I compete at robot club days and want one small wheeled line follower that can also enter the pushing bouts, with a plough at its front. On the track it follows a dark tape, meets an obstacle, goes round it and finds the tape again. In a bout it shoves a rival of its own class. Children stand round the ring, so anyone must be able to stop it by hand from above without aiming, even if its software hangs. It gets knocked, slapped and carried about, always indoors. Line runs and bouts are separate events, with five minutes between them for changes.

The club has chargers for 7.4 V lithium packs with XT30 plugs. I change packs at the ringside without tools.

I build in the club's workshop: lathe, small mill, router, folding brake, laser cutter, filament and resin printers. Outside firms take single orders for machining, casting, moulding, sheet work and circuit boards, and catalogue houses sell small parts.

| Target | Value |
|---|---|
| Quantity | 1, a one-off |
| Start box, length × width × height | 145 × 115 × 60 mm |
| Mass | 220 g at most |
| Speed on a straight | 1.5 m/s at least |
| Push on the ring | 0.7 N at least, without stalling the motors |
| Tape | 15 mm wide, found up to 30 mm off centre |
| Joints in the track | up to 1 mm high |
| Obstacles seen | 100 to 600 mm ahead of the front edge |
| Hand stop | 10 N at most, over an area of 50 × 30 mm |
| Knock on the front's lower edge | 100 N |
| Slap on top, middle of the rear edge | 100 N |
| Running time on a pack | 0.5 h |
| Cost of parts | €150 |

**Design reasoning**

### What the ring and the track ask for

I plan on 180 g, or 1.77 N of weight. Grip sets the push, so the heavy parts belong near the driven wheels. I estimate 59% of the weight on them: 0.59 × 1.77 = 1.04 N. With a tyre friction of 0.9 the tyres grip with 0.94 N.

Two loads size the structure: 100 N rearward on the plough's edge, and 100 N down on the top's rear edge. Both are far above the robot's weight, so each needs a short path through solid material.

### Layout, and what loses

Two driven wheels at the rear steer by their difference in speed. The front slides.

| Question | Taken | Weighed against it | Why that loses |
|---|---|---|---|
| Chassis | the circuit board, 80 × 100 × 1.6 mm | a printed plate under a board | 2 mm of PETG in that plan adds 20 g and another piece to pay for |
| Front support | printed skid | ball castor | one more bought part for 0.41 × 1.77 = 0.7 N |
| Hand stop | the whole deck is the button | a button on top | a 12 mm button doesn't cover 50 × 30 mm |
| Battery | on edge, 15 mm fore and aft | flat, 20 mm | 28 mm is free between controller and motor plug; the tray with its lugs takes 25 mm, and would take 30 mm |
| Plough | 1.5 mm aluminium | printed blade | at 20 MPa it would be about 3.5 mm thick, with a blunt edge |

### Gearing between speed and shove

The wheels are 42 mm across. N20 gearmotors at about 30:1 turn 1,000 rpm unloaded: π × 0.042 × 1,000 / 60 = 2.2 m/s. At 100:1 that falls to 0.66 m/s, which is too slow.

| Per wheel | Torque |
|---|---|
| Skid drag at friction 0.3: 0.22 N / 2 × 21 mm | 2.3 mN m |
| Tyre slips at friction 1: 1.04 N / 2 × 21 mm | 11 mN m |
| Motor, rated | 16 mN m |
| Motor, stalled | 64 mN m |

The tyres slip before the motors stall. At 10:1 the rated torque would be 5 mN m, and a shoving match would overload the motor. Plain spur gearboxes do this work and keep the cost down.

The output shaft carries the wheel with no further bearing. Each motor slides into a printed holder, and two M1.6 screws draw its face against a 1.6 mm wall.

### A deck that is a button

The deck hinges at the front, 72.8 mm ahead of a push switch with a 3.5 N spring. The switch fits between the tails of the two motors. At rest the deck holds it in by 0.4 mm; it has made by 1.5 mm, so 1.1 mm of stroke is enough. Ledges on the motor holders stop the deck after 2.6 mm at the switch. The reserve is meant for the deck's twist under a finger at its side. The switch ends after 1.9 mm, and a rubber bumper takes the last 0.7 mm.

At the front of the 30 mm hand area the lever is 41 mm: 3.5 × 72.8 / 41 = 6.2 N.

The switch is to clear a latch beside it on the board, by tracks that aren't drawn yet. The motor drivers then sleep until the controller sends a new start pulse, so a hung program cannot keep them running.

An M3 × 50 screw clamps a brass tube between its head and a threaded insert. The tube turns in the front block's lug, and no plastic carries the screw's preload.

### Where a slap goes

The rear beam spans 50 mm between the ledges. An upright strip of it, 3.3 × 16.5 mm, has a section modulus of 150 mm³: 100 × 50 / 4 / 150 = 8 MPa, against about 20 MPa for PETG across its layers. The skid takes the rest of the slap, and 100 × 86 / 97 / 2 = 44 N reaches the floor at each wheel. A foot on each holder stands 1 mm above the floor. Once the tyre has given by that much, the foot takes any further load past the gearbox, at most 44 / (3.3 × 5) = 2.7 MPa.

### Where a knock goes

The plough's centre facet slopes at 52.8° and overhangs its seat by 15 mm. The load across the sheet is 80 N. Over an effective width of 30 mm: 80 × 15.2 / (30 × 1.5² / 6) = 108 MPa, against about 190 MPa at yield for 5052-H32. The two upper centre screws see about 39 N each. They pull on flanged inserts, on which the plough bears, so their preload stays in metal. Two 2 mm pins carry the push into the board: 50 / (2 × 1.6) = 16 MPa. They sit 4 mm deep in the printed block, where the seat's mouth sees more, as the push acts 0.8 mm outside it: 50 / (2 × 4) × (4 + 6 × 0.8 / 4) = 32 MPa. A knock 25 mm off centre puts all 100 N on one pin and 65 MPa on its seat, above PETG's strength of about 50 MPa, unless the screws' grip helps. The block needs thicker or more pins.

### Seeing tape and obstacles

Eight detectors at 10 mm pitch span 70 mm, with a lamp ahead of each gap. A black shade gives each its own well and ends 3.4 mm above the floor, so that lamplight reaches a detector only by way of the floor. The same piece carries the skid, whose 20° ramp rises to 1.6 mm.

An infrared range sensor on the deck looks over the plough. Encoders with 12 counts per motor turn give 0.37 mm per count at the wheel. An inertial board gives the heading for the way round an obstacle.

### Pieces made for one robot

A mould for any of these pieces would cost more than the whole budget, so the plastics are printed.

| Piece | Material | Process and what it asks |
|---|---|---|
| Chassis board | FR4 | etched and routed; it narrows beside the wheels |
| Front block | PETG | printed on its board face; hinge bore drilled |
| Sensor shade | black PETG | printed solid, skid upward |
| Terminal guard | PETG | printed on its board face |
| Motor holders, right and left | PETG | printed standing on the face wall, so the pocket needs no support |
| Battery tray | PETG | printed on its floor, which bridges the strap's channel |
| Deck | PETG | printed on its side, with layers along the arms and round the knuckles |
| Spacers, 2 | PETG | printed flat |
| Plough | aluminium 5052-H32 | laser-cut, all edges filed off by 0.3 mm so that they can't cut a hand, two bends, five countersinks |
| Hinge tube | brass C260 | sawn to 44.6 mm |

Motors, wheels, encoders, controller, sensors, switches, battery and fasteners are bought.

### Supply and leads

A 7.4 V, 400 mAh pack holds 2.96 Wh, so half an hour allows 0.8 A on average. A 5 A fuse is to follow the battery socket, as the board draws 4 A at most. A printed guard covers the two socket pins ahead of it. The latch and the 5 V converter lie under the motors' tails, where 3 mm is free; they are at most 1.5 mm high. The motor leads stay under the deck. The range sensor's lead is tied to the deck near the hinge, where pressing moves it by less than 1 mm.

### Putting it together and getting back in

1. Solder the board, with the line lamps and detectors on its underside. Screw the motors into their holders, and the holders and battery tray to the board.
2. Clamp the board between front block and shade, then add the inertial board and the guard.
3. Plug in the controller, press on the wheels, connect the leads and strap in the pack.
4. Lay the deck in its cradles. Fit the tube, the pivot screw and the stop screw, then the plough. The battery's plug goes in last.

The pack slides out to the left, ahead of the tyre, once its plug and strap are undone. With the stop screw out, the deck swings open over the plugs. Five screws free the plough for line runs.

### Check against the brief

| Target | Verdict |
|---|---|
| Quantity | met: no piece needs a mould or a die |
| Start box | met: 127 × 101 × 53 mm in 145 × 115 × 60 mm |
| Mass | met by estimate, 180 g of 220 g; to be weighed |
| Speed | met by calculation: about 2.1 m/s after skid drag, against 1.5 m/s |
| Push | to be tested: 0.94 N of grip less 0.22 N of skid drag leaves 0.72 N, if tyre friction is 0.9; if it falls short, ballast goes over the axle, for which 40 g are free; no stall |
| Tape | to be tested: the detectors' places reach 35 mm each side |
| Joints | met with the plough off, as the skid climbs 1.6 mm against 1 mm; missed with it on, where only 0.9 mm is clear, so it must come off for line runs |
| Obstacles seen | met for obstacles at least 50 mm tall, as the sensor looks out 46 mm above the floor: its 100 to 800 mm is 59 to 759 mm from the edge; the buyer has yet to say whether any are lower |
| Going round an obstacle | to be tested with the software |
| Hand stop | missed until the board's tracks join the switch, the latch and the drivers; the force is met on the centreline, 6.2 N against 10 N; to be tested at the sides and with hung software |
| Knock | missed by calculation off centre, at 65 MPa in a pin's printed seat, until the pins change; the plough's centre holds by calculation, its wings' tips have yet to be worked out; then to be tested |
| Slap | to be tested: the beam and the feet hold by calculation, but the gearbox's share depends on the tyre, and the switch's on its bumper; both must be worked out before release |
| Carrying | met: lifted by the deck, 1.8 N on its tongue gives 1.8 × 3.5 / (4 × 3² / 6) = 1 MPa, against 20 MPa |
| Running time | to be tested; the average current has yet to be summed against 0.8 A |
| Pack and change | met for 7.4 V and XT30; a change without tools isn't shown until the lead passes under the closed deck, or else the stop screw needs a knob |
| Cost | not costed; the board as chassis, printed pieces and spur gearmotors serve it; parts must be priced against €150 before ordering |

Some weak spots remain. The deck's rear beam is loaded across its printed layers. The deck twists under a finger at its side; that stays open until a sum shows that the switch still makes, or the deck is stiffened. The gearboxes have no seals, only the holders over them. Beside the left wing's insert the front block keeps only a thin lip, which carries nothing. The board's tracks have yet to be laid out, with the small parts between the chips: the supply's transistor and diode, the motor lines' resettable fuses, the detectors' multiplexer, the resistors and the capacitors. I don't accept that one either: until tracks join the switch, the latch and the drivers the deck stops nothing, and until the supply runs through the fuse a short on the board can start a fire. All of it must be done before the board is ordered, which may mean moving some sockets. The model doesn't have it.

design.py (build123d, millimetres) builds the pieces and their assembly, and ends with product, the parts list, where each made piece names the folder of its shop programs. Its other words: bodies: what moves as one, the first standing still; joins: how the copies of a body hold; joints: a tree, each at 0 in the pose drawn; holds_by: the pair that keeps a setting, or hand, or load; stops: copies that meet at the end of a range; couples: gears, screws, belts and cables; followers: pushed along until they touch; rolls: how it runs on the floor; cables: drawn only; order: each copy with the way it comes from, and how far; show: about six seconds of the product at work; along: threaded on before the wire is fixed; in_place: wound, tied or threaded where it sits; yearly: how many are made in a year; spec: the ratings, loads, sizes and flows of such a product; drives: what moves each axis; unit: two parts of one bought reducer or screw. Part 1 of 2:

FILE: design.py
"""Line follower with a sumo plough. x points to its left, y to the rear, z up; the origin lies on the floor under the axle."""
from math import atan, cos, degrees, radians, sin, tan

from build123d import *


SIDES = (-1, 1)  # right, left
UP = (Align.CENTER, Align.CENTER, Align.MIN)
DOWN = (Align.CENTER, Align.CENTER, Align.MAX)

# Fasteners
M3_CLEAR = 3.4
GRIP = 0.04  # interference of hubs and contacts that are pushed on
INSERT_D, INSERT_L = 4.0, 4.0  # seat of an M3 heat-set insert
FLANGED_L, FLANGED_HEAD = 3.5, (5.5, 0.5)  # flanged insert: the plough bears on its head, so that a screw's pull stays in metal
DOWEL_D, DOWEL_L, DOWEL_GRIP = 2.0, 8.0, 4.0  # grooved pins that locate the front block, the shade and the tray
DOWELS = [(s * 25.0, -85.1) for s in SIDES]

# Wheels
TYRE_D, TYRE_W, TYRE_EDGE_R = 42.0, 7.0, 3.2
RIM_D, RIM_BORE = 34.0, 31.4
RIB_D, RIB_W = 35.6, 2.4  # rib that keeps the tyre on
HUB_D = 6.4
HUB_NOSE_D, HUB_NOSE_AT = 4.4, 5.6  # the hub passes between the motor's screws and seats where the shaft's flat ends
SPOKES, SPOKE_W, SPOKE_T, SPOKE_ANGLE = 3, 2.6, 4.0, 8.0
AXLE_Z = TYRE_D / 2
WHEEL_FACE_X = 47.0

# Gearmotor of the N20 size, from its face plate inward
MOTOR_H, MOTOR_W = 12.0, 10.0
GEARBOX_L, CAN_L, END_CAP_L, PLATE_T, MID_PLATE_AT = 9.0, 15.0, 1.2, 0.8, 5.2
SHAFT_D, SHAFT_FLAT, SHAFT_L, FLAT_L = 3.0, 2.5, 9.3, 8.0
BUSH_D, BUSH_L = 3.9, 0.6
FACE_HOLES = [(s * 4.5, 0) for s in SIDES]  # M1.6, 9 apart
GEAR_POSTS = [(3.9, 3.1), (-3.9, -3.1)]
GEAR_PINS = [(2.6, -2.4), (-2.6, 2.4)]
ROTOR_D, ROTOR_TAIL = 1.0, 5.7
GEAR_RATIO = 29.86
MOTOR_L = GEARBOX_L + CAN_L
MOTOR_FACE_X = WHEEL_FACE_X - SHAFT_L
ENCODER_T, ENCODER_TAB, DISC_D, DISC_BORE, DISC_T, DISC_AT = 1.0, 10.5, 7.65, 0.99, 2.0, 26.8

# Chassis board
BOARD_W, BOARD_L, BOARD_T = 80.0, 100.0, 1.6
BOARD_TOP, BOARD_REAR = 12.0, 12.5
BOARD_BOTTOM, BOARD_FRONT = BOARD_TOP - BOARD_T, BOARD_REAR - BOARD_L
WAIST_X, WAIST_Y, STEP_Y = 34.5, -17.0, -21.5  # it narrows beside the wheels
CORNER_X, CORNER_Y, BOARD_R = 34.5, -83.0, 2.0  # corners cut to clear the plough
BOARD_OUTLINE = [(WAIST_X, BOARD_REAR), (WAIST_X, WAIST_Y), (BOARD_W / 2, STEP_Y), (BOARD_W / 2, CORNER_Y), (CORNER_X, BOARD_FRONT)]
BOARD_HOLE, DOWEL_HOLE = 3.2, 2.2
PIN_PITCH, PIN_W, PIN_HOLE, PIN_TAIL = 2.54, 0.64, 1.0, 3.0  # 0.1 inch headers
HEADER_H, SOCKET_H = 2.5, 7.1
EYE_Y, LAMP_Y, LINE_PITCH, EYES = -80.4, -83.8, 10.0, 8  # a row of detectors, and a lamp ahead of each gap
LAMP_D, LAMP_FLANGE, LAMP_L, LAMP_HOLE = 3.0, (4.0, 1.0), 5.3, 0.9  # lamps and detectors have the same shape

# Plough
SHEET_T, BEND_R, SLOPE, WING_BEND = 1.5, 1.5, 52.8, 32.5
EDGE_CUT = 0.3  # filed off all edges, so that they can't cut a hand
EDGE_Y, EDGE_Z = -106.4, 1.8  # lower edge of the centre facet
FACET_W, NOTCH_U = 50.0, 27.7  # u runs up the slope, w out along a wing from its bend
TAB_W, TAB_TOP_W, TAB_U, TAB_R = 37.0, 34.6, 35.4, 2.5
WING_W, WING_TOP, WING_SHOULDER, WING_R = 30.8, (19.2, 38.8), (4.6, 32.8), 2.0
FACET_SCREWS = [(-12.7, 28.6), (12.7, 28.6), (0, 22.9)]
WING_SCREW = (10.5, 27.9)
CSK_HOLE, CSK_D = 4.0, 6.3  # takes an ISO 14581 M3 head
SETBACK = (BEND_R + SHEET_T) * tan(radians(WING_BEND / 2))
WING_RISE = sin(radians(WING_BEND)) / tan(radians(SLOPE))  # keeps a wing's lower edge level
WING_OUTLINE = [(SETBACK, 0), (WING_W, WING_W * WING_RISE), WING_TOP, WING_SHOULDER, (SETBACK, NOTCH_U)]
PLOUGH_AT = Location((0, EDGE_Y, EDGE_Z), (SLOPE, 0, 0))
WING_AT = {s: Location((s * FACET_W / 2, 0, 0), (0, s * WING_BEND, 0)) for s in SIDES}
PLOUGH_HOLES = [Pos(x, u) for x, u in FACET_SCREWS] + [WING_AT[s] * Pos(s * WING_SCREW[0], WING_SCREW[1]) for s in SIDES]

# Range sensor, Sharp GP2Y0A21
RANGER_Y, RANGER_Z = -51.6, 45.8  # back face, height of the lenses
RANGER_W, RANGER_H, RANGER_D, RANGER_BACK_D = 29.5, 13.0, 13.5, 7.6
RANGER_RISE = 0.4  # of the back block above the lenses
EAR_X, EAR_R, EAR_T = 18.5, 3.75, 1.5
LENS_X, LENS_SEAT = (-10.2, 9.8), 3.0
RANGER_PCB_AT, RANGER_PCB_T, RANGER_MOUTH = 3.3, 1.2, 12.2

# Deck
PIVOT_Y, PIVOT_Z = -80.8, 25.1
KNUCKLE_R, KNUCKLE_IN, KNUCKLE_OUT = 3.7, 18.2, 24.4
# The hinge tube runs from the pivot screw's head to the insert in the right knuckle: the screw clamps only metal, and the tube turns in the lug
HINGE_TUBE_D, HINGE_TUBE_BORE, KNUCKLE_BORE, LUG_BORE = 4.0, 3.2, 4.1, 4.2
PIVOT_SINK, HEAD_GAP, LEAD_IN = 0.5, 0.3, 0.4
TUBE_FROM, TUBE_TO = -KNUCKLE_OUT + PIVOT_SINK + INSERT_L, KNUCKLE_OUT + HEAD_GAP
ARM_CLEAR = 1.0  # of the right arm over the inertial board's corner
DECK_W, TAPER_FROM, TAPER_TO = 66.8, -47.4, -75.3
DECK_REAR, DECK_TOP, REAR_BULGE, REAR_LEAN = -9.7, 47.9, 1.8, 10.0
ROOF_FALL, BROW_Y, BROW_R, NOSE_FALL = 4.0, -49.2, 25.0, 30.0
BROW_Z = DECK_TOP + (BROW_Y - DECK_REAR) * tan(radians(ROOF_FALL))
SKIRT = [(-24.1, 41.9), (-49.9, 40.0), (-74.3, 27.4)]  # lower edge of the side
SKIRT_W, ROOF_T = 3.0, 3.6
BEAM_Y, BEAM_Z = -11.2, 30.8
SLOT_Y, LIP_T = -77.0, 1.2
WINDOW = [(15.2, RANGER_Y + 0.2), (15.2, -60.0), (4.1, -70.9)]
BOSS_R, BOSS_FOOT, BOSS_REAR, BOSS_CREST = 4.8, 6.8, -38.4, -47.4
TIE_XY, TIE_TURN, TIE_HOLE = (-20.4, -65.9), 30.0, (6.2, 4.6)
TIE_BAR_W, TIE_BAR_TOP, TIE_BAR_T = 2.4, -1.9, 1.2
POST_W, PAD_D, PAD_H = 6.4, 6.0, 3.0  # post with a rubber bumper that presses the switch
TAIL_W, TAIL_T, TAIL_SLOT = 9.4, 3.0, (6.4, 5.4)  # tongue under the lift stop

# Front block and shade
BLOCK_X, BLOCK_REAR, FLANGE_REAR, FLANGE_T = 39.2, -77.8, -55.4, 3.0
SCREW_X, SCREW_FRONT, SCREW_PITCH = 32.5, -73.8, 15.2  # the pitch of a GY-521's holes
SCREW_REAR = SCREW_FRONT + SCREW_PITCH
STACK_SCREWS = [(s * SCREW_X, y) for y in (SCREW_FRONT, SCREW_REAR) for s in SIDES]
MIDDLE_SCREW, MIDDLE_TOP, MIDDLE_D = (-13.4, -73.5), 23.2, 6.4  # post and screw behind the hinge slot
SHOULDER_IN, SHOULDER_OUT = 28.5, 35.4
LUG_X, LUG_R, LUG_TOP, LUG_FALL, LUG_EDGE_R = 17.7, 3.3, 29.1, 20.0, 0.6
CRADLE_TOP, CRADLE_PLAY = 21.6, 0.3  # cradles hold the knuckles near the axis until the tube is in
BLOCK_NOSE = [(BLOCK_X, -83.6), (23.7, -96.0)]  # blunts the foot of the plough's seats
NOTCH_Z, CHEEK_Z = 20.7, 23.6
SHADE_T, SHADE_ARM_X, SHADE_REAR, SHADE_EAR_R = 4.0, 28.0, -77.0, 4.2
SHADE_NOSE = [(BLOCK_X, -84.5), (25.0, -96.0)]
MASK_Z, MASK_OUTLINE = 3.4, [(38.5, SHADE_REAR), (38.5, -83.5), (33.0, -88.0)]
WELL_D, EYE_MOUTH, LAMP_MOUTH = 4.6, 4.0, 6.2  # wells take the 4 mm flange of a 3 mm lamp; a lamp's well opens toward the floor under both its detectors
SKID_Y, SKID_R, SKID_TIP_R, SKID_RAMP = -97.0, 5.5, 6.0, 20.0  # the ramp climbs a joint in the track up to 1.5 high
GUARD_IN, GUARD_FRONT, GUARD_T, GUARD_WALL, TAIL_POCKET = -26.0, -72.5, 3.0, 1.0, 4.0  # cover over the battery socket's pins
SPACER_D, SPACER_H = 5.8, 1.4

# Motor holders
HOLDER_IN, FACE_T, HOLDER_FRONT, POCKET_PLAY = 14.4, 1.6, -9.2, 0.4
HOLDER_OUT = MOTOR_FACE_X + FACE_T
HOOD_IN, HOOD_REAR, HOOD_TOP, WALL_TOP = 25.0, 7.6, 30.0, 25.0
STOP_Y, STOP_Z = (-8.0, -4.8), 28.1  # ledge on which the deck lands
NOSE_FROM, NOSE_STEP = 30.5, 2.6  # the front corner is cut back beside the wheel
LEDGE_OUT, LEDGE_REAR, LEDGE_TOP = 31.5, BOARD_REAR, 20.0
HOLDER_SCREWS = [(18.6, 8.5), (27.5, 8.5)]
PEGS, PEG_D, PEG_HOLE = [(18.0, -5.5), (31.0, 2.5)], 2.7, 2.9
BUMP_IN, BUMP_ROOT, BUMP_SOLE, BUMP_GAP = 36.0, 9.0, 5.0, 1.0  # bump stop: once the tyre has given by the gap, a slap goes to the floor past the gearbox
LIFT_XY, TOWER_TOP, SLEEVE_L = HOLDER_SCREWS[0], 32.0, 8.0  # lift stop: a screw's head over the deck's tongue
TAIL_TOP = TOWER_TOP + SLEEVE_L

# Stop switch, C&K PVA2 OA H5. At rest the deck holds it in by 0.4, and it has made by 1.5.
# The hard stop comes past its end, so that a deck which twists under a finger at its side still works it; the bumper takes up the rest
SWITCH_XY, SWITCH_BODY, SWITCH_H, SWITCH_TRAVEL, SWITCH_PRELOAD = (0, -8.0), (9.8, 9.2, 8.5), 13.0, 2.3, 0.4
SWITCH_PINS, SWITCH_HOLE = [(x, s * 3.0) for s in SIDES for x in (-2.5, 0, 2.5)], 0.9
PLUNGER_TOP = BOARD_TOP + SWITCH_H - SWITCH_PRELOAD
POST_END = PLUNGER_TOP + PAD_H
PRESS_ANGLE = round(degrees(atan((BEAM_Z - STOP_Z) / (DECK_REAR + (DECK_TOP - BEAM_Z) * tan(radians(REAR_LEAN)) + REAR_BULGE / 2 - PIVOT_Y))), 2)

# On/off switch, C&K OS102011MS2Q, at the rear edge
POWER_XY, POWER_BODY, POWER_KNOB, POWER_TRAVEL = (0, 8.8), (8.6, 4.3, 4.7), (2.0, 2.0, 4.0), 2.0
POWER_PITCH, POWER_HOLE, POWER_TABS, POWER_TAB_HOLE = 2.0, 0.8, 8.2, 1.5

# Battery: it stands on edge ahead of the left tyre, and slides straight out of the tray's open end by its tab
PACK_L, PACK_W, PACK_H, PACK_XY = 38.0, 15.0, 20.0, (18.5, -32.0)
TRAY_WALL, TRAY_FLOOR, TRAY_H, TRAY_PLAY, TRAY_BOSS_H = 1.2, 2.6, 6.0, 0.5, 6.0
TRAY_SCREWS, TRAY_DOWELS = [(x, -19.4) for x in (3.0, 30.0)], [(x, -19.4) for x in (9.0, 24.0)]
STRAP_Y, STRAP_W, STRAP_T, STRAP_WAY = -33.5, 8.0, 0.8, 1.4
PULL_W, PULL_T, PULL_STUCK, PULL_FREE, PULL_TOP = 8.0, 0.2, 20.0, 12.0, 26.5
PACK_Z = BOARD_TOP + TRAY_FLOOR

# Controller, an ESP32 DevKitC
MCU_XY, MCU_PINS, MCU_ROWS = (13.8, -56.8), 19, 25.4
MCU_L, MCU_W, MODULE_T = 48.2, 28.0, 1.6
MCU_SOCKETS = [(MCU_XY[0], MCU_XY[1] + s * MCU_ROWS / 2) for s in SIDES]
MCU_Z = BOARD_TOP + SOCKET_H + HEADER_H
RADIO_X, RADIO_L, RADIO_W, RADIO_T = -17.5, 25.5, 18.0, 0.8

# Inertial board, a GY-521
IMU_L, IMU_W, IMU_PINS = 20.4, 16.2, 8
IMU_XY = (-27.6, (SCREW_FRONT + SCREW_REAR) / 2)
IMU_ROW = 6.6
IMU_SOCKET = (IMU_XY[0] + IMU_ROW, IMU_XY[1])
IMU_Z = 22.6  # it lies on the shoulder, and its header stays clear of the socket's top
STACK_TOP = IMU_Z + MODULE_T + SPACER_H

# Motor drivers, DRV8833 in HTSSOP-16: x, y, turn
DRIVER_PLACES = {-1: (-17.5, -15.5, 180), 1: (-0.5, 1.0, 180)}

# Stop latch and 5 V converter, under the motors' tails, and the fuse beside the battery socket's positive pin
LATCH_XY, CONVERTER_XY, FUSE_XY = (9.0, -1.0), (-9.5, -1.0), (-35.6, -53.3)

# Plugs: AMASS XT30 for the battery, JST PH for the leads
XT_XY, XT_PITCH, XT_W, XT_H = (-31.5, -50.2), 5.0, 10.2, 5.2
XT_BACK, XT_MOUTH, XT_EAR, XT_DEPTH = 4.0, 13.1, (5.5, 10.0), 6.0
XT_PLUG_L = 7.0
PH_PITCH, PH_HOLE, PH_H, PH_MATED, PH_OFFSET = 2.0, 0.75, 6.0, 8.0, 0.55
MOTOR_SOCKETS = {-1: (-6.0, -34.5, 90), 1: (25.5, -13.2, 0)}  # x, y, turn
RANGER_SOCKET = (5.5, -75.2, 0)


def row(count, pitch):
    """Places along a line, evenly spaced about its middle."""
    return [(k - (count - 1) / 2) * pitch for k in range(count)]


EYE_PLACES = [(x, EYE_Y) for x in row(EYES, LINE_PITCH)]
LAMP_PLACES = [(x, LAMP_Y) for x in row(EYES - 1, LINE_PITCH)]


def both_sides(half):
    """An outline from its left half."""
    return half + [(-x, y) for x, y in reversed(half)]


def nose_z(y):
    """Height of the deck's sloping front."""
    return BROW_Z + (y - BROW_Y) * tan(radians(NOSE_FALL))


def corners_at(sketch, points):
    """The corners of a sketch that lie at the given points."""
    return [v for v in sketch.vertices() if any(abs(v.X - x) + abs(v.Y - y) < 0.01 for x, y in points)]


def block(x, y, z, mode=Mode.ADD):
    """A box between the limits x, y and z."""
    with Locations((sum(x) / 2, sum(y) / 2, sum(z) / 2)):
        Box(abs(x[1] - x[0]), abs(y[1] - y[0]), abs(z[1] - z[0]), mode=mode)


def insert_seats(places, depth=INSERT_L + 1.5):
    """Seats for heat-set inserts, each along -z of its place, with a lead-in."""
    with Locations(*places):
        Cylinder(INSERT_D / 2, depth, align=DOWN, mode=Mode.SUBTRACT)
        Cone(INSERT_D / 2, INSERT_D / 2 + 0.3, 0.3, align=DOWN, mode=Mode.SUBTRACT)


def on_board(x, y, turn=0):
    return Location((x, y, BOARD_TOP), (0, 0, turn))


def from_below(x, y, z):
    return Location((x, y, z), (180, 0, 0))


def along_x(x, y, z, side):
    """A place whose z points out to that side, and whose x points up."""
    return Plane((x, y, z), x_dir=(0, 0, 1), z_dir=(side, 0, 0)).location


MOTOR_AT = {s: along_x(s * MOTOR_FACE_X, 0, AXLE_Z, s) for s in SIDES}
ENCODER_AT = {-1: MOTOR_AT[-1], 1: MOTOR_AT[1] * Rot(0, 0, 180)}  # both tabs point forward, under the deck
WHEEL_AT = {s: along_x(s * WHEEL_FACE_X, 0, AXLE_Z, s) * Rot(0, 0, SPOKE_ANGLE) for s in SIDES}
RANGER_AT = Location((0, RANGER_Y, RANGER_Z), (90, 0, 0))
TIE_AT = Location((*TIE_XY, nose_z(TIE_XY[1])), (NOSE_FALL, 0, TIE_TURN))
RANGER_PLUG_AT = Location((0, RANGER_Y - RANGER_PCB_AT - RANGER_PCB_T - 2.25 + PH_OFFSET, RANGER_Z - RANGER_MOUTH + PH_H), (180, 0, 0))
PLOUGH_SEATS = [PLOUGH_AT * hole * Pos(0, 0, -SHEET_T) for hole in PLOUGH_HOLES]
EAR_INSERTS = [RANGER_AT * Pos(s * EAR_X, 0, 0) for s in SIDES]
PIVOT_INSERT = along_x(-KNUCKLE_OUT + PIVOT_SINK, PIVOT_Y, PIVOT_Z, -1)
LIFT_INSERT = Pos(*LIFT_XY, TOWER_TOP)
HOLDER_INSERTS = {s: [from_below(s * x, y, BOARD_TOP) for x, y in HOLDER_SCREWS] for s in SIDES}
TRAY_INSERTS = [from_below(x, y, BOARD_TOP) for x, y in TRAY_SCREWS]
SHADE_INSERTS = [from_below(x, y, BOARD_BOTTOM - SHADE_T) for x, y in (*STACK_SCREWS[:2], STACK_SCREWS[3], MIDDLE_SCREW)]
GUARD_INSERT = from_below(*STACK_SCREWS[2], BOARD_BOTTOM - SHADE_T)
BOARD_SCREWS = [(s * x, y) for s in SIDES for x, y in HOLDER_SCREWS] + TRAY_SCREWS
BOARD_PEGS = [(s * x, y) for s in SIDES for x, y in PEGS]


# ---------------------------------------------------------------- made pieces


def make_chassis_board():
    with BuildPart() as board:
        with BuildSketch() as plan:
            Polygon(*reversed(both_sides(BOARD_OUTLINE)), align=None)
            fillet(plan.vertices(), BOARD_R)
        extrude(amount=BOARD_T)
        with Locations(*STACK_SCREWS, MIDDLE_SCREW, *BOARD_SCREWS):
            Hole(BOARD_HOLE / 2)
        with Locations(*BOARD_PEGS):
            Hole(PEG_HOLE / 2)
        with Locations(*DOWELS, *TRAY_DOWELS):
            Hole(DOWEL_HOLE / 2)
        # Holes for the pins of the sockets and the switches
        with Locations(*MCU_SOCKETS), GridLocations(PIN_PITCH, 0, MCU_PINS, 1):
            Hole(PIN_HOLE / 2)
        with Locations(IMU_SOCKET), GridLocations(0, PIN_PITCH, 1, IMU_PINS):
            Hole(PIN_HOLE / 2)
        for (x, y, turn), ways in ((MOTOR_SOCKETS[-1], 6), (MOTOR_SOCKETS[1], 6), (RANGER_SOCKET, 3)):
            with Locations(Location((x, y), turn)), GridLocations(PH_PITCH, 0, ways, 1):
                Hole(PH_HOLE / 2)
        with Locations(SWITCH_XY), Locations(*SWITCH_PINS):
            Hole(SWITCH_HOLE / 2)
        with Locations(*EYE_PLACES, *LAMP_PLACES), GridLocations(PIN_PITCH, 0, 2, 1):
            Hole(LAMP_HOLE / 2)
        with Locations(POWER_XY):
            with GridLocations(POWER_PITCH, 0, 3, 1):
                Hole(POWER_HOLE / 2)
            with GridLocations(POWER_TABS, 0, 2, 1):
                Hole(POWER_TAB_HOLE / 2)
        with Locations(XT_XY):
            with GridLocations(XT_PITCH, 0, 2, 1):
                Hole(1.9 / 2)
            with Locations(*[(s * XT_EAR[0], XT_EAR[1]) for s in SIDES]):
                Hole(PIN_HOLE / 2)
    return board.part


def facet_sketch():
    """The plough's centre facet between its two bends, with the tab that lies on the hinge lug."""
    half = [(FACET_W / 2 - SETBACK, 0), (FACET_W / 2 - SETBACK, NOTCH_U), (TAB_W / 2, NOTCH_U), (TAB_TOP_W / 2, TAB_U)]
    with BuildSketch() as facet:
        Polygon(*both_sides(half), align=None)
        fillet(corners_at(facet, both_sides(half[3:])), TAB_R)
        fillet(corners_at(facet, both_sides(half[2:3])), 0.5)
    return facet.sketch


def wing_sketch():
    """The left wing beyond its bend."""
    with BuildSketch() as wing:
        Polygon(*WING_OUTLINE, align=None)
        fillet(corners_at(wing, WING_OUTLINE[1:3]), WING_R)
        fillet(corners_at(wing, [WING_SHOULDER]), 4 * WING_R)
    return wing.sketch


def filed_flat(sketch, bend_x):
    """A flat of the plough, with its edges filed off except where it runs into a bend."""
    with BuildPart() as flat:
        extrude(sketch, amount=-SHEET_T)
        rim = [e for e in flat.edges() if abs(e.center().Z + SHEET_T / 2) > 0.1 and abs(abs(e.center().X) - bend_x) > 0.01]
        chamfer(rim, EDGE_CUT)
    return flat.part


def make_plough():
    bend_x = FACET_W / 2 - SETBACK
    facet, wing = filed_flat(facet_sketch(), bend_x), filed_flat(wing_sketch(), SETBACK)
    with BuildPart() as plough:
        with BuildSketch(Plane.YZ.offset(bend_x)) as bend:
            Rectangle(NOTCH_U, SHEET_T, align=(Align.MIN, Align.MAX))
            chamfer(bend.vertices(), EDGE_CUT)
        revolve(axis=Axis((bend_x, 0, -BEND_R - SHEET_T), (0, 1, 0)), revolution_arc=WING_BEND)
        add(WING_AT[1] * wing)
        mirror(about=Plane.YZ)
        add(facet)
        with Locations(*PLOUGH_HOLES):
            CounterSinkHole(CSK_HOLE / 2, CSK_D / 2, depth=2 * SHEET_T, counter_sink_angle=90)
    return plough.part


def make_deck():
    over, nose_end = 8.0, PIVOT_Y + 1
    roof_end = (DECK_REAR + over, DECK_TOP + over * tan(radians(ROOF_FALL)))
    lean = tan(radians(REAR_LEAN))
    with BuildPart() as deck:
        # Side profile: roof, brow, nose and knuckle, and the beam under the rear edge
        with BuildSketch(Plane.YZ) as side:
            Polygon(roof_end, (BROW_Y, BROW_Z), (nose_end, nose_z(nose_end)), (PIVOT_Y, PIVOT_Z), (PIVOT_Y + KNUCKLE_R - 0.5, PIVOT_Z),
                    *reversed(SKIRT), (BEAM_Y, BEAM_Z), (roof_end[0], BEAM_Z), align=None)
            fillet(corners_at(side, [(BROW_Y, BROW_Z), SKIRT[1]]), BROW_R)
            with Locations((PIVOT_Y, PIVOT_Z)):
                Circle(KNUCKLE_R)
            fillet(side.vertices().filter_by_position(Axis.X, PIVOT_Y + 1, PIVOT_Y + KNUCKLE_R).sort_by(Axis.Y)[-1], 1)
            with Locations((IMU_XY[1], IMU_Z + MODULE_T + ARM_CLEAR)):
                RectangleRounded(IMU_L + 2 * ARM_CLEAR, over, ARM_CLEAR, align=(Align.CENTER, Align.MAX), mode=Mode.SUBTRACT)
        extrude(amount=DECK_W / 2, both=True)
        # Plan: it narrows to the knuckles
        with BuildSketch() as plan:
            Polygon(*both_sides([(KNUCKLE_OUT, PIVOT_Y - over), (KNUCKLE_OUT, TAPER_TO), (DECK_W / 2, TAPER_FROM), (DECK_W / 2, over)]), align=None)
            fillet(corners_at(plan, both_sides([(DECK_W / 2, TAPER_FROM)])), BROW_R)
            fillet(corners_at(plan, both_sides([(KNUCKLE_OUT, TAPER_TO)])), 6)
        extrude(amount=2 * DECK_TOP, mode=Mode.INTERSECT)
        # Rear face, bowed and leaning
        with BuildSketch(Plane.XY.offset(DECK_TOP + 2)):
            with BuildLine():
                x, y = DECK_W / 2 + 1, DECK_REAR - 2 * lean
                ThreePointArc((-x, y), (0, y + REAR_BULGE), (x, y))
                Polyline((x, y), (x, over), (-x, over), (-x, y))
            make_face()
        extrude(amount=DECK_TOP, dir=(0, lean, -1), mode=Mode.SUBTRACT)
        skin = [f for f in deck.faces() if f.normal_at().Z > 0.8]
        rim = [e for f in skin for e in f.edges() if sum(e in g.edges() for g in skin) == 1 and e.center().Y > PIVOT_Y + 0.01]
        chamfer(rim, 0.5)
        # Hollow under the roof, between the skirts
        with BuildSketch(Plane(Location((0, BROW_Y, BROW_Z - ROOF_T), (ROOF_FALL, 0, 0)))):
            with Locations((0, 3.5)):
                RectangleRounded(DECK_W - 2 * SKIRT_W, SKIRT[0][0] - BROW_Y - 4.5, 2, align=(Align.CENTER, Align.MIN))
        extrude(amount=-over, mode=Mode.SUBTRACT)
        # Bosses for the range sensor's ears
        with BuildPart(mode=Mode.PRIVATE) as bosses:
            with BuildSketch(Plane.XZ.offset(-RANGER_Y)) as hump:
                with Locations(*[(s * EAR_X, RANGER_Z) for s in SIDES]):
                    Circle(BOSS_R)
                    Polygon((-BOSS_FOOT, -2.6), (BOSS_FOOT, -2.6), (BOSS_R * cos(radians(23)), BOSS_R * sin(radians(23))), (-BOSS_R * cos(radians(23)), BOSS_R * sin(radians(23))), align=None)
            extrude(amount=RANGER_Y - BOSS_REAR)
            with BuildSketch(Plane.YZ) as ramp:
                crest = (BOSS_CREST, RANGER_Z + BOSS_R + 0.3)
                Polygon((RANGER_Y, RANGER_Z - 2.6), (BOSS_REAR, RANGER_Z - 2.2), (BOSS_REAR, RANGER_Z - 0.6), crest, (RANGER_Y, crest[1]), align=None)
            extrude(amount=DECK_W / 2, both=True, mode=Mode.INTERSECT)
        add(bosses)
        fillet(deck.edges(Select.NEW), 1)
        with Locations(*EAR_INSERTS):
            Cylinder(EAR_R + 0.3, over, align=UP, mode=Mode.SUBTRACT)
        with Locations(RANGER_AT):
            Box(2 * EAR_X, 2 * EAR_R + 0.6, over, align=UP, mode=Mode.SUBTRACT)
        # Window for the sensor and its plug, and the slot between the knuckles
        with BuildSketch() as openings:
            Polygon(*both_sides(WINDOW[::-1]), align=None)
            with Locations((0, SLOT_Y)):
                RectangleRounded(2 * KNUCKLE_IN, 2 * over, 0.8, align=(Align.CENTER, Align.MAX))
        extrude(amount=2 * DECK_TOP, mode=Mode.SUBTRACT)
        insert_seats(EAR_INSERTS)
        # The nose thins to a lip at the slot
        with BuildSketch(Plane.YZ):
            lip = (SLOT_Y, nose_z(SLOT_Y) - LIP_T)
            Polygon(lip, (lip[0] + over, lip[1] + 1), (lip[0] + over, NOTCH_Z), (lip[0], NOTCH_Z), align=None)
        extrude(amount=KNUCKLE_IN - 0.8, both=True, mode=Mode.SUBTRACT)
        # Eye for the cable tie, with a bar across its bottom
        with BuildSketch(Plane(TIE_AT)):
            RectangleRounded(*TIE_HOLE, 0.8)
        extrude(amount=over, both=True, mode=Mode.SUBTRACT)
        with Locations(TIE_AT * Pos(0, 0, TIE_BAR_TOP)):
            Box(TIE_BAR_W, TIE_HOLE[1] + 1, TIE_BAR_T, align=DOWN)
        # Pivot bores: the tube passes the left knuckle and ends on the insert in the right one
        with Locations(along_x(TUBE_FROM, PIVOT_Y, PIVOT_Z, 1)):
            Cylinder(KNUCKLE_BORE / 2, DECK_W, align=UP, mode=Mode.SUBTRACT)
        with Locations(*[along_x(x, PIVOT_Y, PIVOT_Z, 1) for x in (KNUCKLE_OUT, -KNUCKLE_IN)]):
            Cone(KNUCKLE_BORE / 2, KNUCKLE_BORE / 2 + LEAD_IN, LEAD_IN, align=DOWN, mode=Mode.SUBTRACT)
        with Locations(PIVOT_INSERT):
            Cylinder(INSERT_D / 2, INSERT_L, align=DOWN, mode=Mode.SUBTRACT)
            Cylinder(INSERT_D / 2 + 0.4, 1, align=UP, mode=Mode.SUBTRACT)
        # Post that works the stop switch
        with BuildSketch(Plane.XY.offset(POST_END)):
            with Locations(SWITCH_XY):
                RectangleRounded(POST_W, POST_W - 0.4, 0.8)
        with BuildSketch(Plane.XY.offset(BEAM_Z)):
            with Locations(SWITCH_XY):
                RectangleRounded(2 * POST_W, POST_W - 0.4, 0.8)
        loft()
        # Tongue that the lift stop holds down
        with BuildSketch(Plane.XY.offset(TAIL_TOP)):
            with Locations(LIFT_XY):
                Circle(TAIL_W / 2)
                Rectangle(TAIL_W, LIFT_XY[1] - DECK_REAR, align=(Align.CENTER, Align.MAX))
                SlotOverall(*TAIL_SLOT, rotation=90, mode=Mode.SUBTRACT)
        extrude(amount=-TAIL_T)
        with BuildSketch(Plane.YZ.offset(LIFT_XY[0])):
            Polygon((DECK_REAR, TAIL_TOP), (LIFT_XY[1] - TAIL_W / 2, TAIL_TOP), (DECK_REAR, TAIL_TOP + 5), align=None)
        extrude(amount=TAIL_W / 2, both=True)
    return deck.part


def make_front_block():
    nose, flange_top = BLOCK_NOSE[-1][1], BOARD_TOP + FLANGE_T
    post_rear = MCU_XY[1] - MCU_W / 2 - 0.3  # clears the controller
    with BuildPart() as front:
        with BuildSketch(Plane.XY.offset(BOARD_TOP)):
            Polygon(*reversed(both_sides([(BLOCK_X, BLOCK_REAR), *BLOCK_NOSE])), align=None)
        extrude(amount=NOTCH_Z - BOARD_TOP)
        # Flange and shoulder on the right, which carry the inertial board
        with BuildSketch(Plane.XY.offset(BOARD_TOP)) as flange:
            Polygon((-BLOCK_X, BLOCK_REAR), (-SHOULDER_IN, BLOCK_REAR), (-SHOULDER_IN, FLANGE_REAR), (-BLOCK_X, FLANGE_REAR), align=None)
            fillet(corners_at(flange, [(-BLOCK_X, FLANGE_REAR)]), 3)
        extrude(amount=FLANGE_T)
        with BuildSketch(Plane.XZ.offset(-FLANGE_REAR)) as shoulder:
            root = (-SHOULDER_OUT, flange_top)
            Polygon((-SHOULDER_IN, BOARD_TOP), (-SHOULDER_IN, IMU_Z), (-SHOULDER_OUT, IMU_Z), root, (1.5 - BLOCK_X, flange_top), (1.5 - BLOCK_X, BOARD_TOP), align=None)
            fillet(corners_at(shoulder, [root]), 1.5)
        extrude(amount=FLANGE_REAR - BLOCK_REAR)
        # Post for the left screw
        block((SHOULDER_IN, BLOCK_X), (BLOCK_REAR, post_rear), (BOARD_TOP, flange_top))
        with BuildSketch(Plane.XY.offset(BOARD_TOP)):
            with Locations((SCREW_X, post_rear)):
                RectangleRounded(2 * (SHOULDER_OUT - SCREW_X) + 1, post_rear - BLOCK_REAR + 1, 2, align=(Align.CENTER, Align.MAX))
        extrude(amount=STACK_TOP - BOARD_TOP)
        # Post for the middle screw
        with BuildSketch(Plane.XY.offset(BOARD_TOP)):
            with Locations(MIDDLE_SCREW):
                Circle(MIDDLE_D / 2)
                Rectangle(MIDDLE_D, MIDDLE_SCREW[1] - BLOCK_REAR, align=(Align.CENTER, Align.MAX))
        extrude(amount=MIDDLE_TOP - BOARD_TOP)
        # Cheeks behind the wings; the left one is grooved to let the pivot screw's head pass
        for s in SIDES:
            block((s * SHOULDER_IN, s * (SHOULDER_OUT + 1)), (nose, BLOCK_REAR), (NOTCH_Z, CHEEK_Z))
        with Locations(along_x(0, PIVOT_Y, PIVOT_Z, 1)):
            Cylinder(2.9, BLOCK_X, align=UP, mode=Mode.SUBTRACT)
        # Cradles under the knuckles
        with BuildSketch(Plane.YZ.offset(KNUCKLE_IN), Plane.YZ.offset(-KNUCKLE_OUT)):
            with Locations((PIVOT_Y, NOTCH_Z)):
                Rectangle(2 * (BLOCK_REAR - PIVOT_Y), CRADLE_TOP - NOTCH_Z, align=(Align.CENTER, Align.MIN))
            with Locations((PIVOT_Y, PIVOT_Z)):
                Circle(KNUCKLE_R + CRADLE_PLAY, mode=Mode.SUBTRACT)
        extrude(amount=KNUCKLE_OUT - KNUCKLE_IN)
        # Hinge lug; its rounded ends lead the knuckles in
        with BuildPart():
            with BuildSketch(Plane.YZ) as lug:
                crown = (PIVOT_Y + LUG_R, PIVOT_Z + LUG_R * tan(radians(45 - LUG_FALL / 2)))
                ridge = (crown[0] - (LUG_TOP - crown[1]) / tan(radians(LUG_FALL)), LUG_TOP)
                Polygon((nose, BOARD_TOP), (crown[0], BOARD_TOP), crown, ridge, (nose, LUG_TOP), align=None)
                fillet(corners_at(lug, [crown, ridge]), LUG_R)
            ends = extrude(amount=LUG_X, both=True).edges().filter_by(lambda e: abs(e.center().X) > LUG_X - 0.01)
            fillet([e for e in ends if e.center().Y > nose + 0.01 and e.center().Z > BOARD_TOP + 0.01], LUG_EDGE_R)
        with Locations(along_x(0, PIVOT_Y, PIVOT_Z, 1)):
            Cylinder(LUG_BORE / 2, 2 * LUG_X, mode=Mode.SUBTRACT)
        with Locations(*[along_x(s * LUG_X, PIVOT_Y, PIVOT_Z, s) for s in SIDES]):
            Cone(LUG_BORE / 2, LUG_BORE / 2 + LEAD_IN, LEAD_IN, align=DOWN, mode=Mode.SUBTRACT)
        # Seats for the plough's three facets, relieved at its bends
        for face in (Pos(0, 0, -SHEET_T), *[WING_AT[s] * Pos(0, 0, -SHEET_T) for s in SIDES],
                     *[Location((s * FACET_W / 2, 0, 0), (0, s * WING_BEND / 2, 0)) * Pos(0, 0, -SHEET_T - 0.4) for s in SIDES]):
            split(bisect_by=Plane(PLOUGH_AT * face), keep=Keep.BOTTOM)
        with Locations(*PLOUGH_SEATS):
            Cylinder(FLANGED_HEAD[0] / 2, FLANGED_HEAD[1], align=DOWN, mode=Mode.SUBTRACT)
            Cylinder(INSERT_D / 2, FLANGED_L + 0.5, align=DOWN, mode=Mode.SUBTRACT)
            Cylinder(M3_CLEAR / 2, FLANGED_L + 2, align=DOWN, mode=Mode.SUBTRACT)
        with Locations(*[(x, y, STACK_TOP) for x, y in (*STACK_SCREWS[:3], MIDDLE_SCREW)]):
            Hole(M3_CLEAR / 2)
        # Groove and pockets over the line sensor's leads, and seats for the dowels
        with BuildSketch(Plane.XY.offset(BOARD_TOP)):
            with Locations((0, EYE_Y)):
                SlotOverall((EYES - 1) * LINE_PITCH + 6, 3)
            with Locations(*[(x, (EYE_Y + y) / 2 - 0.75) for x, y in LAMP_PLACES]):
                RectangleRounded(5.6, EYE_Y - LAMP_Y + 1.5, 1.4)
        extrude(amount=2, mode=Mode.SUBTRACT)
        with Locations(*[(x, y, BOARD_TOP) for x, y in DOWELS]):
            Cylinder(DOWEL_D / 2, DOWEL_GRIP, align=UP, mode=Mode.SUBTRACT)
    return front.part


def make_sensor_shade():
    """Black, so that no light passes from a lamp to a detector but by the floor"""
    underside, ramp = BOARD_BOTTOM - SHADE_T, radians(SKID_RAMP)
    nose = both_sides(SHADE_NOSE)
    arm = [(SHADE_ARM_X, SHADE_REAR), (SHADE_ARM_X, FLANGE_REAR + 0.6), (BLOCK_X, FLANGE_REAR + 0.6)]
    with BuildPart() as shade:
        with BuildSketch(Plane.XY.offset(underside)) as plan:
            Polygon(*reversed([(-BLOCK_X, SHADE_REAR), *arm, *nose]), align=None)
            fillet(plan.vertices(), 1.5)
            with Locations((0, SKID_Y)):
                Circle(SKID_R)
            for x, y in (STACK_SCREWS[0], MIDDLE_SCREW):
                with Locations((x, y)):
                    Circle(SHADE_EAR_R)
                    Rectangle(2 * SHADE_EAR_R, y - SHADE_REAR, align=(Align.CENTER, Align.MAX))
        extrude(amount=SHADE_T)
        # Mask with a closed well for each lamp and detector
        with BuildSketch(Plane.XY.offset(MASK_Z)) as mask:
            Polygon(*reversed(both_sides(MASK_OUTLINE)), align=None)
            fillet(mask.vertices(), 1.5)
        extrude(amount=underside - MASK_Z)
        with Locations(*[(x, y, BOARD_BOTTOM) for x, y in EYE_PLACES + LAMP_PLACES]):
            Cylinder(WELL_D / 2, SHADE_T, align=DOWN, mode=Mode.SUBTRACT)
            Cone(WELL_D / 2, WELL_D / 2 + 0.3, 0.3, align=DOWN, mode=Mode.SUBTRACT)
        for places, mouth in ((EYE_PLACES, EYE_MOUTH), (LAMP_PLACES, LAMP_MOUTH)):
            with Locations(*[(x, y, MASK_Z) for x, y in places]):
                Cone(mouth / 2, WELL_D / 2, underside - MASK_Z, align=UP, mode=Mode.SUBTRACT)
        # Skid: a flat cone with a domed tip, cut back to clear the plough
        with BuildSketch(Plane.YZ):
            with BuildLine():
                r, h = SKID_TIP_R * sin(ramp), SKID_TIP_R * (1 - cos(ramp))
                Polyline((SKID_Y, 0), (SKID_Y, underside), (SKID_Y + SKID_R, underside), (SKID_Y + SKID_R, h + (SKID_R - r) * tan(ramp)), (SKID_Y + r, h))
                RadiusArc((SKID_Y + r, h), (SKID_Y, 0), SKID_TIP_R)
            make_face()
        revolve(axis=Axis((0, SKID_Y, 0), (0, 0, 1)))
        split(bisect_by=Plane(PLOUGH_AT).offset(-SHEET_T - 0.8), keep=Keep.BOTTOM)
        # Groove under the controller socket's pins
        with BuildSketch(Plane.XY.offset(BOARD_BOTTOM)):
            with Locations(MCU_SOCKETS[0]):
                SlotOverall(MCU_PINS * PIN_PITCH, 2.4)
        extrude(amount=-2.2, mode=Mode.SUBTRACT)
        insert_seats(SHADE_INSERTS, SHADE_T)
        with Locations(*[(x, y, BOARD_BOTTOM) for x, y in DOWELS]):
            Cylinder(DOWEL_D / 2 + 0.2, SHADE_T - 1, align=DOWN, mode=Mode.SUBTRACT)
    return shade.part


def make_terminal_guard():
    """It takes the right rear screw under the board, and shuts in the two pins of the battery's socket, which lie ahead of the fuse."""
    pins = [(XT_XY[0] + x, XT_XY[1]) for x in row(2, XT_PITCH)]
    with BuildPart() as guard:
        # Bar, with a fork that lies round the shade's ear
        with BuildSketch(Plane.XY.offset(BOARD_BOTTOM)) as bar:
            Polygon((-BLOCK_X, GUARD_FRONT), (GUARD_IN, GUARD_FRONT), (GUARD_IN, FLANGE_REAR + 0.6), (-BLOCK_X, FLANGE_REAR + 0.6), align=None)
            fillet(corners_at(bar, [(-BLOCK_X, FLANGE_REAR + 0.6)]), 1.5)
            with Locations(STACK_SCREWS[0]):
                Circle(SHADE_EAR_R + 0.2, mode=Mode.SUBTRACT)
        extrude(amount=-SHADE_T)
        # Cover with a pocket for each pin
        with BuildSketch(Plane.XY.offset(BOARD_BOTTOM)):
            with Locations(XT_XY):
                SlotCenterToCenter(XT_PITCH, TAIL_POCKET + 2 * GUARD_WALL)
                Rectangle(XT_PITCH + TAIL_POCKET + 2 * GUARD_WALL, XT_XY[1] - FLANGE_REAR, align=(Align.CENTER, Align.MAX))
        extrude(amount=-GUARD_T)
        with Locations(*[(x, y, BOARD_BOTTOM) for x, y in pins]):
            Cylinder(TAIL_POCKET / 2, GUARD_T - GUARD_WALL, align=DOWN, mode=Mode.SUBTRACT)
        insert_seats([GUARD_INSERT], SHADE_T)
    return guard.part


def motor_holder(side):
    """A sleeve that takes a gearmotor by its flats and covers its gears. The left one carries the deck's lift stop."""
    with BuildPart() as holder:
        # Trough for the can
        with BuildSketch(Plane.YZ.offset(HOLDER_IN)) as trough:
            Polygon((HOLDER_FRONT, BOARD_TOP), (HOOD_REAR, BOARD_TOP), (HOOD_REAR, WALL_TOP), (HOLDER_FRONT, WALL_TOP), align=None)
            fillet(corners_at(trough, [(HOLDER_FRONT, WALL_TOP)]), 0.8)
        extrude(amount=HOOD_IN - HOLDER_IN)
        # Hood over the gearbox, with the ledge that is the deck's hard stop
        with BuildSketch(Plane.YZ.offset(HOOD_IN)) as hood:
            Polygon((HOLDER_FRONT, BOARD_TOP), (HOOD_REAR, BOARD_TOP), (HOOD_REAR, HOOD_TOP), (STOP_Y[1] + 2, HOOD_TOP), (STOP_Y[1], STOP_Z), (STOP_Y[0], STOP_Z),
                    (HOLDER_FRONT, WALL_TOP), align=None)
            fillet(corners_at(hood, [(HOOD_REAR, HOOD_TOP)]), 0.8)
        extrude(amount=HOLDER_OUT - HOOD_IN)
        # Ledge for the two screws
        with BuildSketch(Plane.XY.offset(BOARD_TOP)):
            Polygon((HOLDER_IN, HOOD_REAR), (LEDGE_OUT + LEDGE_REAR - HOOD_REAR, HOOD_REAR), (LEDGE_OUT, LEDGE_REAR), (HOLDER_IN, LEDGE_REAR), align=None)
        extrude(amount=LEDGE_TOP - BOARD_TOP)
        if side > 0:
            with BuildSketch(Plane.XZ.offset(-LEDGE_REAR)):
                x = LIFT_XY[0] + TAIL_W / 2
                Polygon((HOLDER_IN, LEDGE_TOP), (LEDGE_OUT, LEDGE_TOP), (LEDGE_OUT, TOWER_TOP - LEDGE_OUT + x), (x, TOWER_TOP), (HOLDER_IN, TOWER_TOP), align=None)
            extrude(amount=2 * (LEDGE_REAR - LIFT_XY[1]))
            insert_seats([LIFT_INSERT])
        # Front corner, cut back beside the wheel
        with BuildSketch(Plane.XY.offset(BOARD_TOP)) as corner:
            root = (NOSE_FROM + 3, HOLDER_FRONT + NOSE_STEP)
            Polygon((NOSE_FROM, HOLDER_FRONT), (HOLDER_OUT, HOLDER_FRONT), (HOLDER_OUT, root[1]), root, align=None)
            fillet(corners_at(corner, [root]), 4)
        extrude(amount=HOOD_TOP, mode=Mode.SUBTRACT)
        # Bump stop beside the board; its sole is curved about the axle, and stays inside the tyre's outline on any step
        with BuildSketch(Plane.YZ.offset(BUMP_IN)):
            Polygon((-BUMP_SOLE / 2, 0), (BUMP_SOLE / 2, 0), (BUMP_ROOT / 2, BOARD_TOP), (-BUMP_ROOT / 2, BOARD_TOP), align=None)
            with Locations((0, AXLE_Z)):
                Circle(AXLE_Z - BUMP_GAP, mode=Mode.INTERSECT)
        extrude(amount=HOLDER_OUT - BUMP_IN)
        # Pocket and face holes of an N20 gearmotor
        with Locations(MOTOR_AT[1]):
            Box(MOTOR_H + POCKET_PLAY, MOTOR_W + POCKET_PLAY, MOTOR_L + 1, align=DOWN, mode=Mode.SUBTRACT)
            Cylinder(BUSH_D / 2 + 0.15, FACE_T, align=UP, mode=Mode.SUBTRACT)
            with Locations((0, 0, FACE_T)):  # clears the hub's nose
                Cone(BUSH_D / 2 + 0.15, HUB_NOSE_D / 2 + 0.7, FACE_T - BUSH_L, align=DOWN, mode=Mode.SUBTRACT)
            with Locations(*FACE_HOLES):
                Cylinder(1.0, FACE_T, align=UP, mode=Mode.SUBTRACT)
        with BuildSketch(Plane(along_x(HOLDER_IN, 0, AXLE_Z, 1))):  # lead-in
            Rectangle(MOTOR_H + POCKET_PLAY + 1, MOTOR_W + POCKET_PLAY + 1)
        extrude(amount=0.5, taper=45, mode=Mode.SUBTRACT)
        insert_seats(HOLDER_INSERTS[1])
        with Locations(*[(x, y, BOARD_TOP) for x, y in PEGS]):
            Cylinder(PEG_D / 2, 0.8, align=DOWN)
            with Locations((0, 0, -0.8)):
                Cone(PEG_D / 2 - LEAD_IN, PEG_D / 2, LEAD_IN, align=DOWN)
        if side < 0:
            mirror(about=Plane.YZ, mode=Mode.REPLACE)
    return holder.part


def make_right_motor_holder():
    return motor_holder(-1)


def make_left_motor_holder():
    return motor_holder(1)


def make_battery_tray():
    """A channel that is open toward the robot's left side"""
    width, end, mouth = PACK_W + 2 * TRAY_PLAY, PACK_XY[0] - PACK_L / 2, PACK_XY[0] + PACK_L / 2
    strap = (STRAP_Y - STRAP_W / 2 - 0.5, STRAP_Y + STRAP_W / 2 + 0.5)
    with BuildPart() as tray:
        with BuildSketch(Plane.XY.offset(BOARD_TOP)) as plan:
            with Locations((mouth, PACK_XY[1])):
                Rectangle(PACK_L + TRAY_PLAY + TRAY_WALL, width + 2 * TRAY_WALL, align=(Align.MAX, Align.CENTER))
            fillet(plan.vertices().group_by(Axis.X)[0], 1.5)
        extrude(amount=TRAY_H)
        # Two lugs, each for a screw and a dowel
        with BuildSketch(Plane.XY.offset(BOARD_TOP)):
            for screw, dowel in zip(TRAY_SCREWS, TRAY_DOWELS):
                with Locations(((screw[0] + dowel[0]) / 2, screw[1])):
                    span, r = abs(screw[0] - dowel[0]), INSERT_D / 2 + 1.6
                    SlotCenterToCenter(span, 2 * r)
                    Rectangle(span + 2 * r, r + TRAY_WALL / 2, align=(Align.CENTER, Align.MAX))
        extrude(amount=TRAY_BOSS_H)
        # Pocket, with a lead-in at its mouth
        with BuildSketch(Plane.XY.offset(PACK_Z)):
            half = [(end - TRAY_PLAY, width / 2), (mouth - 2, width / 2), (mouth, width / 2 + 0.3)]
            Polygon(*[(x, PACK_XY[1] - y) for x, y in half], *[(x, PACK_XY[1] + y) for x, y in reversed(half)], align=None)
        extrude(amount=TRAY_H, mode=Mode.SUBTRACT)
        # The strap passes under the floor and up through the end wall
        block((end - 2 * TRAY_WALL, end), strap, (BOARD_TOP, BOARD_TOP + TRAY_H), Mode.SUBTRACT)
        block((end, mouth), strap, (BOARD_TOP, BOARD_TOP + STRAP_WAY), Mode.SUBTRACT)
        insert_seats(TRAY_INSERTS, TRAY_BOSS_H)
        with Locations(*[(x, y, BOARD_TOP) for x, y in TRAY_DOWELS]):
            Cylinder(DOWEL_D / 2, DOWEL_GRIP, align=UP, mode=Mode.SUBTRACT)
    return tray.part


def make_spacer():
    with BuildPart() as spacer:
        Cylinder(SPACER_D / 2, SPACER_H, align=UP)
        Hole(M3_CLEAR / 2)
    return spacer.part


def make_hinge_tube():
    with BuildPart() as tube:
        Cylinder(HINGE_TUBE_D / 2, TUBE_TO - TUBE_FROM, align=UP)
        Hole(HINGE_TUBE_BORE / 2)
    return tube.part


# ---------------------------------------------------------------- bought units


def shaft_section(less=0.0):
    """3 mm shaft, 2.5 across its flat."""
    with BuildSketch() as section:
        Circle(SHAFT_D / 2 - less)
        with Locations((0, SHAFT_FLAT - SHAFT_D / 2 - less)):
            Rectangle(SHAFT_D, SHAFT_D, align=(Align.CENTER, Align.MIN), mode=Mode.SUBTRACT)
    return section.sketch


def can_section(wall=0.0):
    with BuildSketch() as section:
        Circle(MOTOR_H / 2 - wall)
        Rectangle(MOTOR_H, MOTOR_W - 2 * wall, mode=Mode.INTERSECT)
    return section.sketch

def make_wheel():
    bore = shaft_section(GRIP / 2)
    with BuildPart() as wheel:
        with BuildSketch() as face:
            Circle(RIM_D / 2)
            Circle(RIM_BORE / 2, mode=Mode.SUBTRACT)
            Circle(HUB_D / 2)
            with PolarLocations(RIM_D / 4 - 0.3, SPOKES):
                Rectangle(RIM_D / 2 - 0.6, SPOKE_W)
            fillet([v for v in face.vertices() if abs(Vector(v).length - RIM_BORE / 2) < 0.01 and len([e for e in face.edges() if e.geom_type == GeomType.LINE and e.distance_to(v) < 0.01])], 2)
            fillet([v for v in face.vertices() if abs(Vector(v).length - HUB_D / 2) < 0.01], 2)
        extrude(amount=-SPOKE_T)
        with BuildSketch(Plane.XZ):
            nose = HUB_NOSE_D / 2
            Polygon((0, 0), (0, -FLAT_L), (nose - 0.3, -FLAT_L), (nose, 0.3 - FLAT_L), (nose, -HUB_NOSE_AT), (HUB_D / 2, -SPOKE_T), (HUB_D / 2, 0), align=None)
            with Locations((RIM_BORE / 2, 0)):
                Rectangle((RIM_D - RIM_BORE) / 2, TYRE_W, align=(Align.MIN, Align.MAX))
            with Locations((RIM_BORE / 2, -TYRE_W / 2)):
                Rectangle((RIB_D - RIM_BORE) / 2, RIB_W, align=(Align.MIN, Align.CENTER))
        revolve(axis=Axis.Z)
        extrude(bore, amount=-FLAT_L, mode=Mode.SUBTRACT)
        chamfer(wheel.faces().sort_by(Axis.Z)[0].inner_wires()[0].edges(), 0.15)
    return wheel.part


def make_tyre():
    with BuildPart() as tyre:
        with BuildSketch(Plane.XZ) as section:
            with Locations((RIM_D / 2, 0)):
                Rectangle((TYRE_D - RIM_D) / 2, TYRE_W, align=(Align.MIN, Align.MAX))
            fillet(section.vertices().group_by(Axis.X)[-1], TYRE_EDGE_R)
            with Locations((RIM_D / 2, -TYRE_W / 2)):
                Rectangle(RIB_D - RIM_D, RIB_W, mode=Mode.SUBTRACT)
        revolve(axis=Axis.Z)
    return tyre.part


def make_gearbox():
    """Three brass plates on two posts."""
    with BuildPart() as box:
        with BuildSketch(Plane.XY, Plane.XY.offset(-MID_PLATE_AT), Plane.XY.offset(PLATE_T - GEARBOX_L)):
            RectangleRounded(MOTOR_H, MOTOR_W, 0.8)
        extrude(amount=-PLATE_T)
        with Locations(*GEAR_POSTS):
            Cylinder(0.9, GEARBOX_L, align=DOWN)
        Cylinder(BUSH_D / 2, BUSH_L, align=UP)
        Cylinder(SHAFT_D / 2 + 0.02, 2 * PLATE_T + 1, mode=Mode.SUBTRACT)
        Hole(ROTOR_D / 2 + 0.02)
        with Locations(*GEAR_PINS):
            Hole(0.4)
        with Locations(*FACE_HOLES):
            Cylinder(0.8, PLATE_T, align=DOWN, mode=Mode.SUBTRACT)
    return box.part


def make_gear_cluster():
    """The wheels and pinions on one pin of the gearbox, without their teeth"""
    with BuildPart() as cluster:
        Cylinder(0.4, GEARBOX_L, align=DOWN)
        for d, top, length in ((2.0, 1.9, 1.6), (4.6, 3.5, 0.8), (2.0, 6.1, 0.9), (4.6, 7.0, 0.8)):
            with Locations((0, 0, -top)):
                Cylinder(d / 2, length, align=DOWN)
    return cluster.part


def make_output_shaft():
    flat = shaft_section()
    with BuildPart() as shaft:
        extrude(flat, amount=-FLAT_L)
        chamfer(shaft.edges().group_by(Axis.Z)[-1], 0.2)
        with Locations((0, 0, -FLAT_L)):
            Cylinder(SHAFT_D / 2, SHAFT_L - FLAT_L + PLATE_T + 0.05, align=DOWN)
        with Locations((0, 0, -SHAFT_L - PLATE_T - 0.05)):
            Cylinder(SHAFT_D / 2 + 0.4, 0.8, align=DOWN)
            Cylinder(2.45, 2.4, align=DOWN)
            Cylinder(ROTOR_D / 2, MID_PLATE_AT - 0.1, align=DOWN)
            Cylinder(1.0, MID_PLATE_AT - PLATE_T - 0.1, align=DOWN)
    return shaft.part


def make_motor_can():
    outside, inside = can_section(), can_section(0.5)
    with BuildPart() as can:
        extrude(Pos(0, 0, -GEARBOX_L) * outside, amount=END_CAP_L - CAN_L)
        extrude(Pos(0, 0, -GEARBOX_L - 0.6) * inside, amount=-CAN_L, mode=Mode.SUBTRACT)
        # Two field magnets
        with BuildSketch(Plane.XY.offset(-GEARBOX_L - 2)):
            add(inside)
            Circle(4.3, mode=Mode.SUBTRACT)
            Rectangle(4.5, MOTOR_H, mode=Mode.SUBTRACT)
        extrude(amount=-8.5)
        Hole(ROTOR_D / 2 + 0.02)
    return can.part


def make_motor_end_cap():
    outside = can_section()
    with BuildPart() as cap:
        extrude(Pos(0, 0, -MOTOR_L) * outside, amount=END_CAP_L)
        with Locations((0, 0, -MOTOR_L)):
            Cylinder(2.5, END_CAP_L, align=DOWN)
            with GridLocations(7.3, 0, 2, 1):
                Box(0.3, 1.5, 1.5, align=DOWN)
            Hole(ROTOR_D / 2 + 0.02)
    return cap.part


def make_motor_rotor():
    """Shaft, pinion, three-pole armature and commutator."""
    with BuildPart() as rotor:
        with BuildSketch(Plane.XY.offset(-GEARBOX_L - 2)):
            Circle(4.05)
            with PolarLocations(3.4, 3):
                Rectangle(2.4, 1.2, mode=Mode.SUBTRACT)
        extrude(amount=-8.5)
        for d, top, end in ((ROTOR_D, 6.3, MOTOR_L + ROTOR_TAIL), (2.3, 6.3, GEARBOX_L - PLATE_T - 0.05), (2.0, GEARBOX_L + 0.65, MOTOR_L - END_CAP_L - 0.05)):
            with Locations((0, 0, -top)):
                Cylinder(d / 2, end - top, align=DOWN)
    return rotor.part


def make_encoder_board():
    """It is soldered to the motor's tags and carries two Hall sensors."""
    with BuildPart() as encoder:
        with BuildSketch(Plane.XY.offset(-MOTOR_L)):
            with Locations((0, (MOTOR_W / 2 - ENCODER_TAB) / 2)):
                RectangleRounded(MOTOR_H, MOTOR_W / 2 + ENCODER_TAB, 1)
            Circle(2.6, mode=Mode.SUBTRACT)
            with GridLocations(7.3, 0, 2, 1):
                Rectangle(0.4, 1.6, mode=Mode.SUBTRACT)
        extrude(amount=-ENCODER_T)
        with Locations((0, 0, -MOTOR_L - ENCODER_T)), PolarLocations(3.9, 2, 225, 180):
            Box(1.4, 2.9, 1.0, align=DOWN)
    return encoder.part


def make_encoder_disc():
    with BuildPart() as disc:
        with Locations((0, 0, -DISC_AT)):
            Cylinder(DISC_D / 2, DISC_T, align=DOWN)
            Hole(DISC_BORE / 2)
    return disc.part


def make_range_sensor():
    hood_d, frame_h = RANGER_D - 1.8, 7.2
    with BuildPart() as sensor:
        with Locations((0, RANGER_RISE)):
            Box(RANGER_W, RANGER_H, RANGER_BACK_D, align=UP)
        Box(RANGER_W, 8.4, hood_d, align=UP)
        with BuildSketch():
            SlotCenterToCenter(2 * EAR_X, 2 * EAR_R)
            with GridLocations(2 * EAR_X, 0, 2, 1):
                Circle(BOARD_HOLE / 2, mode=Mode.SUBTRACT)
        extrude(amount=EAR_T)
        # Frames round the emitter and the receiver
        block((LENS_X[0] - 3.75, LENS_X[0] + 3.75), (-frame_h / 2, frame_h / 2), (hood_d, RANGER_D))
        block((-2.0, 14.3), (-frame_h / 2, frame_h / 2), (hood_d, RANGER_D))
        block((-1.5, 13.8), (0.5 - frame_h / 2, frame_h / 2 - 0.5), (RANGER_D - 0.5, RANGER_D), Mode.SUBTRACT)
        block((LENS_X[1] - 2.5, 13.8), (0.5 - frame_h / 2, frame_h / 2 - 0.5), (hood_d, RANGER_D), Mode.SUBTRACT)
        with Locations(*[(x, 0, RANGER_D) for x in LENS_X]):
            Cone(2.7, 3.1, LENS_SEAT, align=DOWN, mode=Mode.SUBTRACT)
        with Locations((-4.2, 1.8, hood_d)):
            Cylinder(1.1, 0.4, align=DOWN, mode=Mode.SUBTRACT)
        # Gap for the board's tab and the socket
        block((-5.1, 5.1), (-RANGER_H, -4.2), (RANGER_PCB_AT, RANGER_BACK_D), Mode.SUBTRACT)
    return sensor.part


def make_range_lens():
    with BuildPart() as lens:
        with BuildSketch(Plane.XZ):
            with BuildLine():
                Polyline((0, 2.4), (0, 0), (2.7, 0), (2.7, 0.6))
                TangentArc((0, 2.4), (2.7, 0.6), tangent=(1, 0))
            make_face()
        revolve(axis=Axis.Z)
    return lens.part


def make_range_board():
    with BuildPart() as tab:
        block((-5.05, 5.05), (-RANGER_MOUTH, -4.2), (RANGER_PCB_AT, RANGER_PCB_AT + RANGER_PCB_T))
    return tab.part
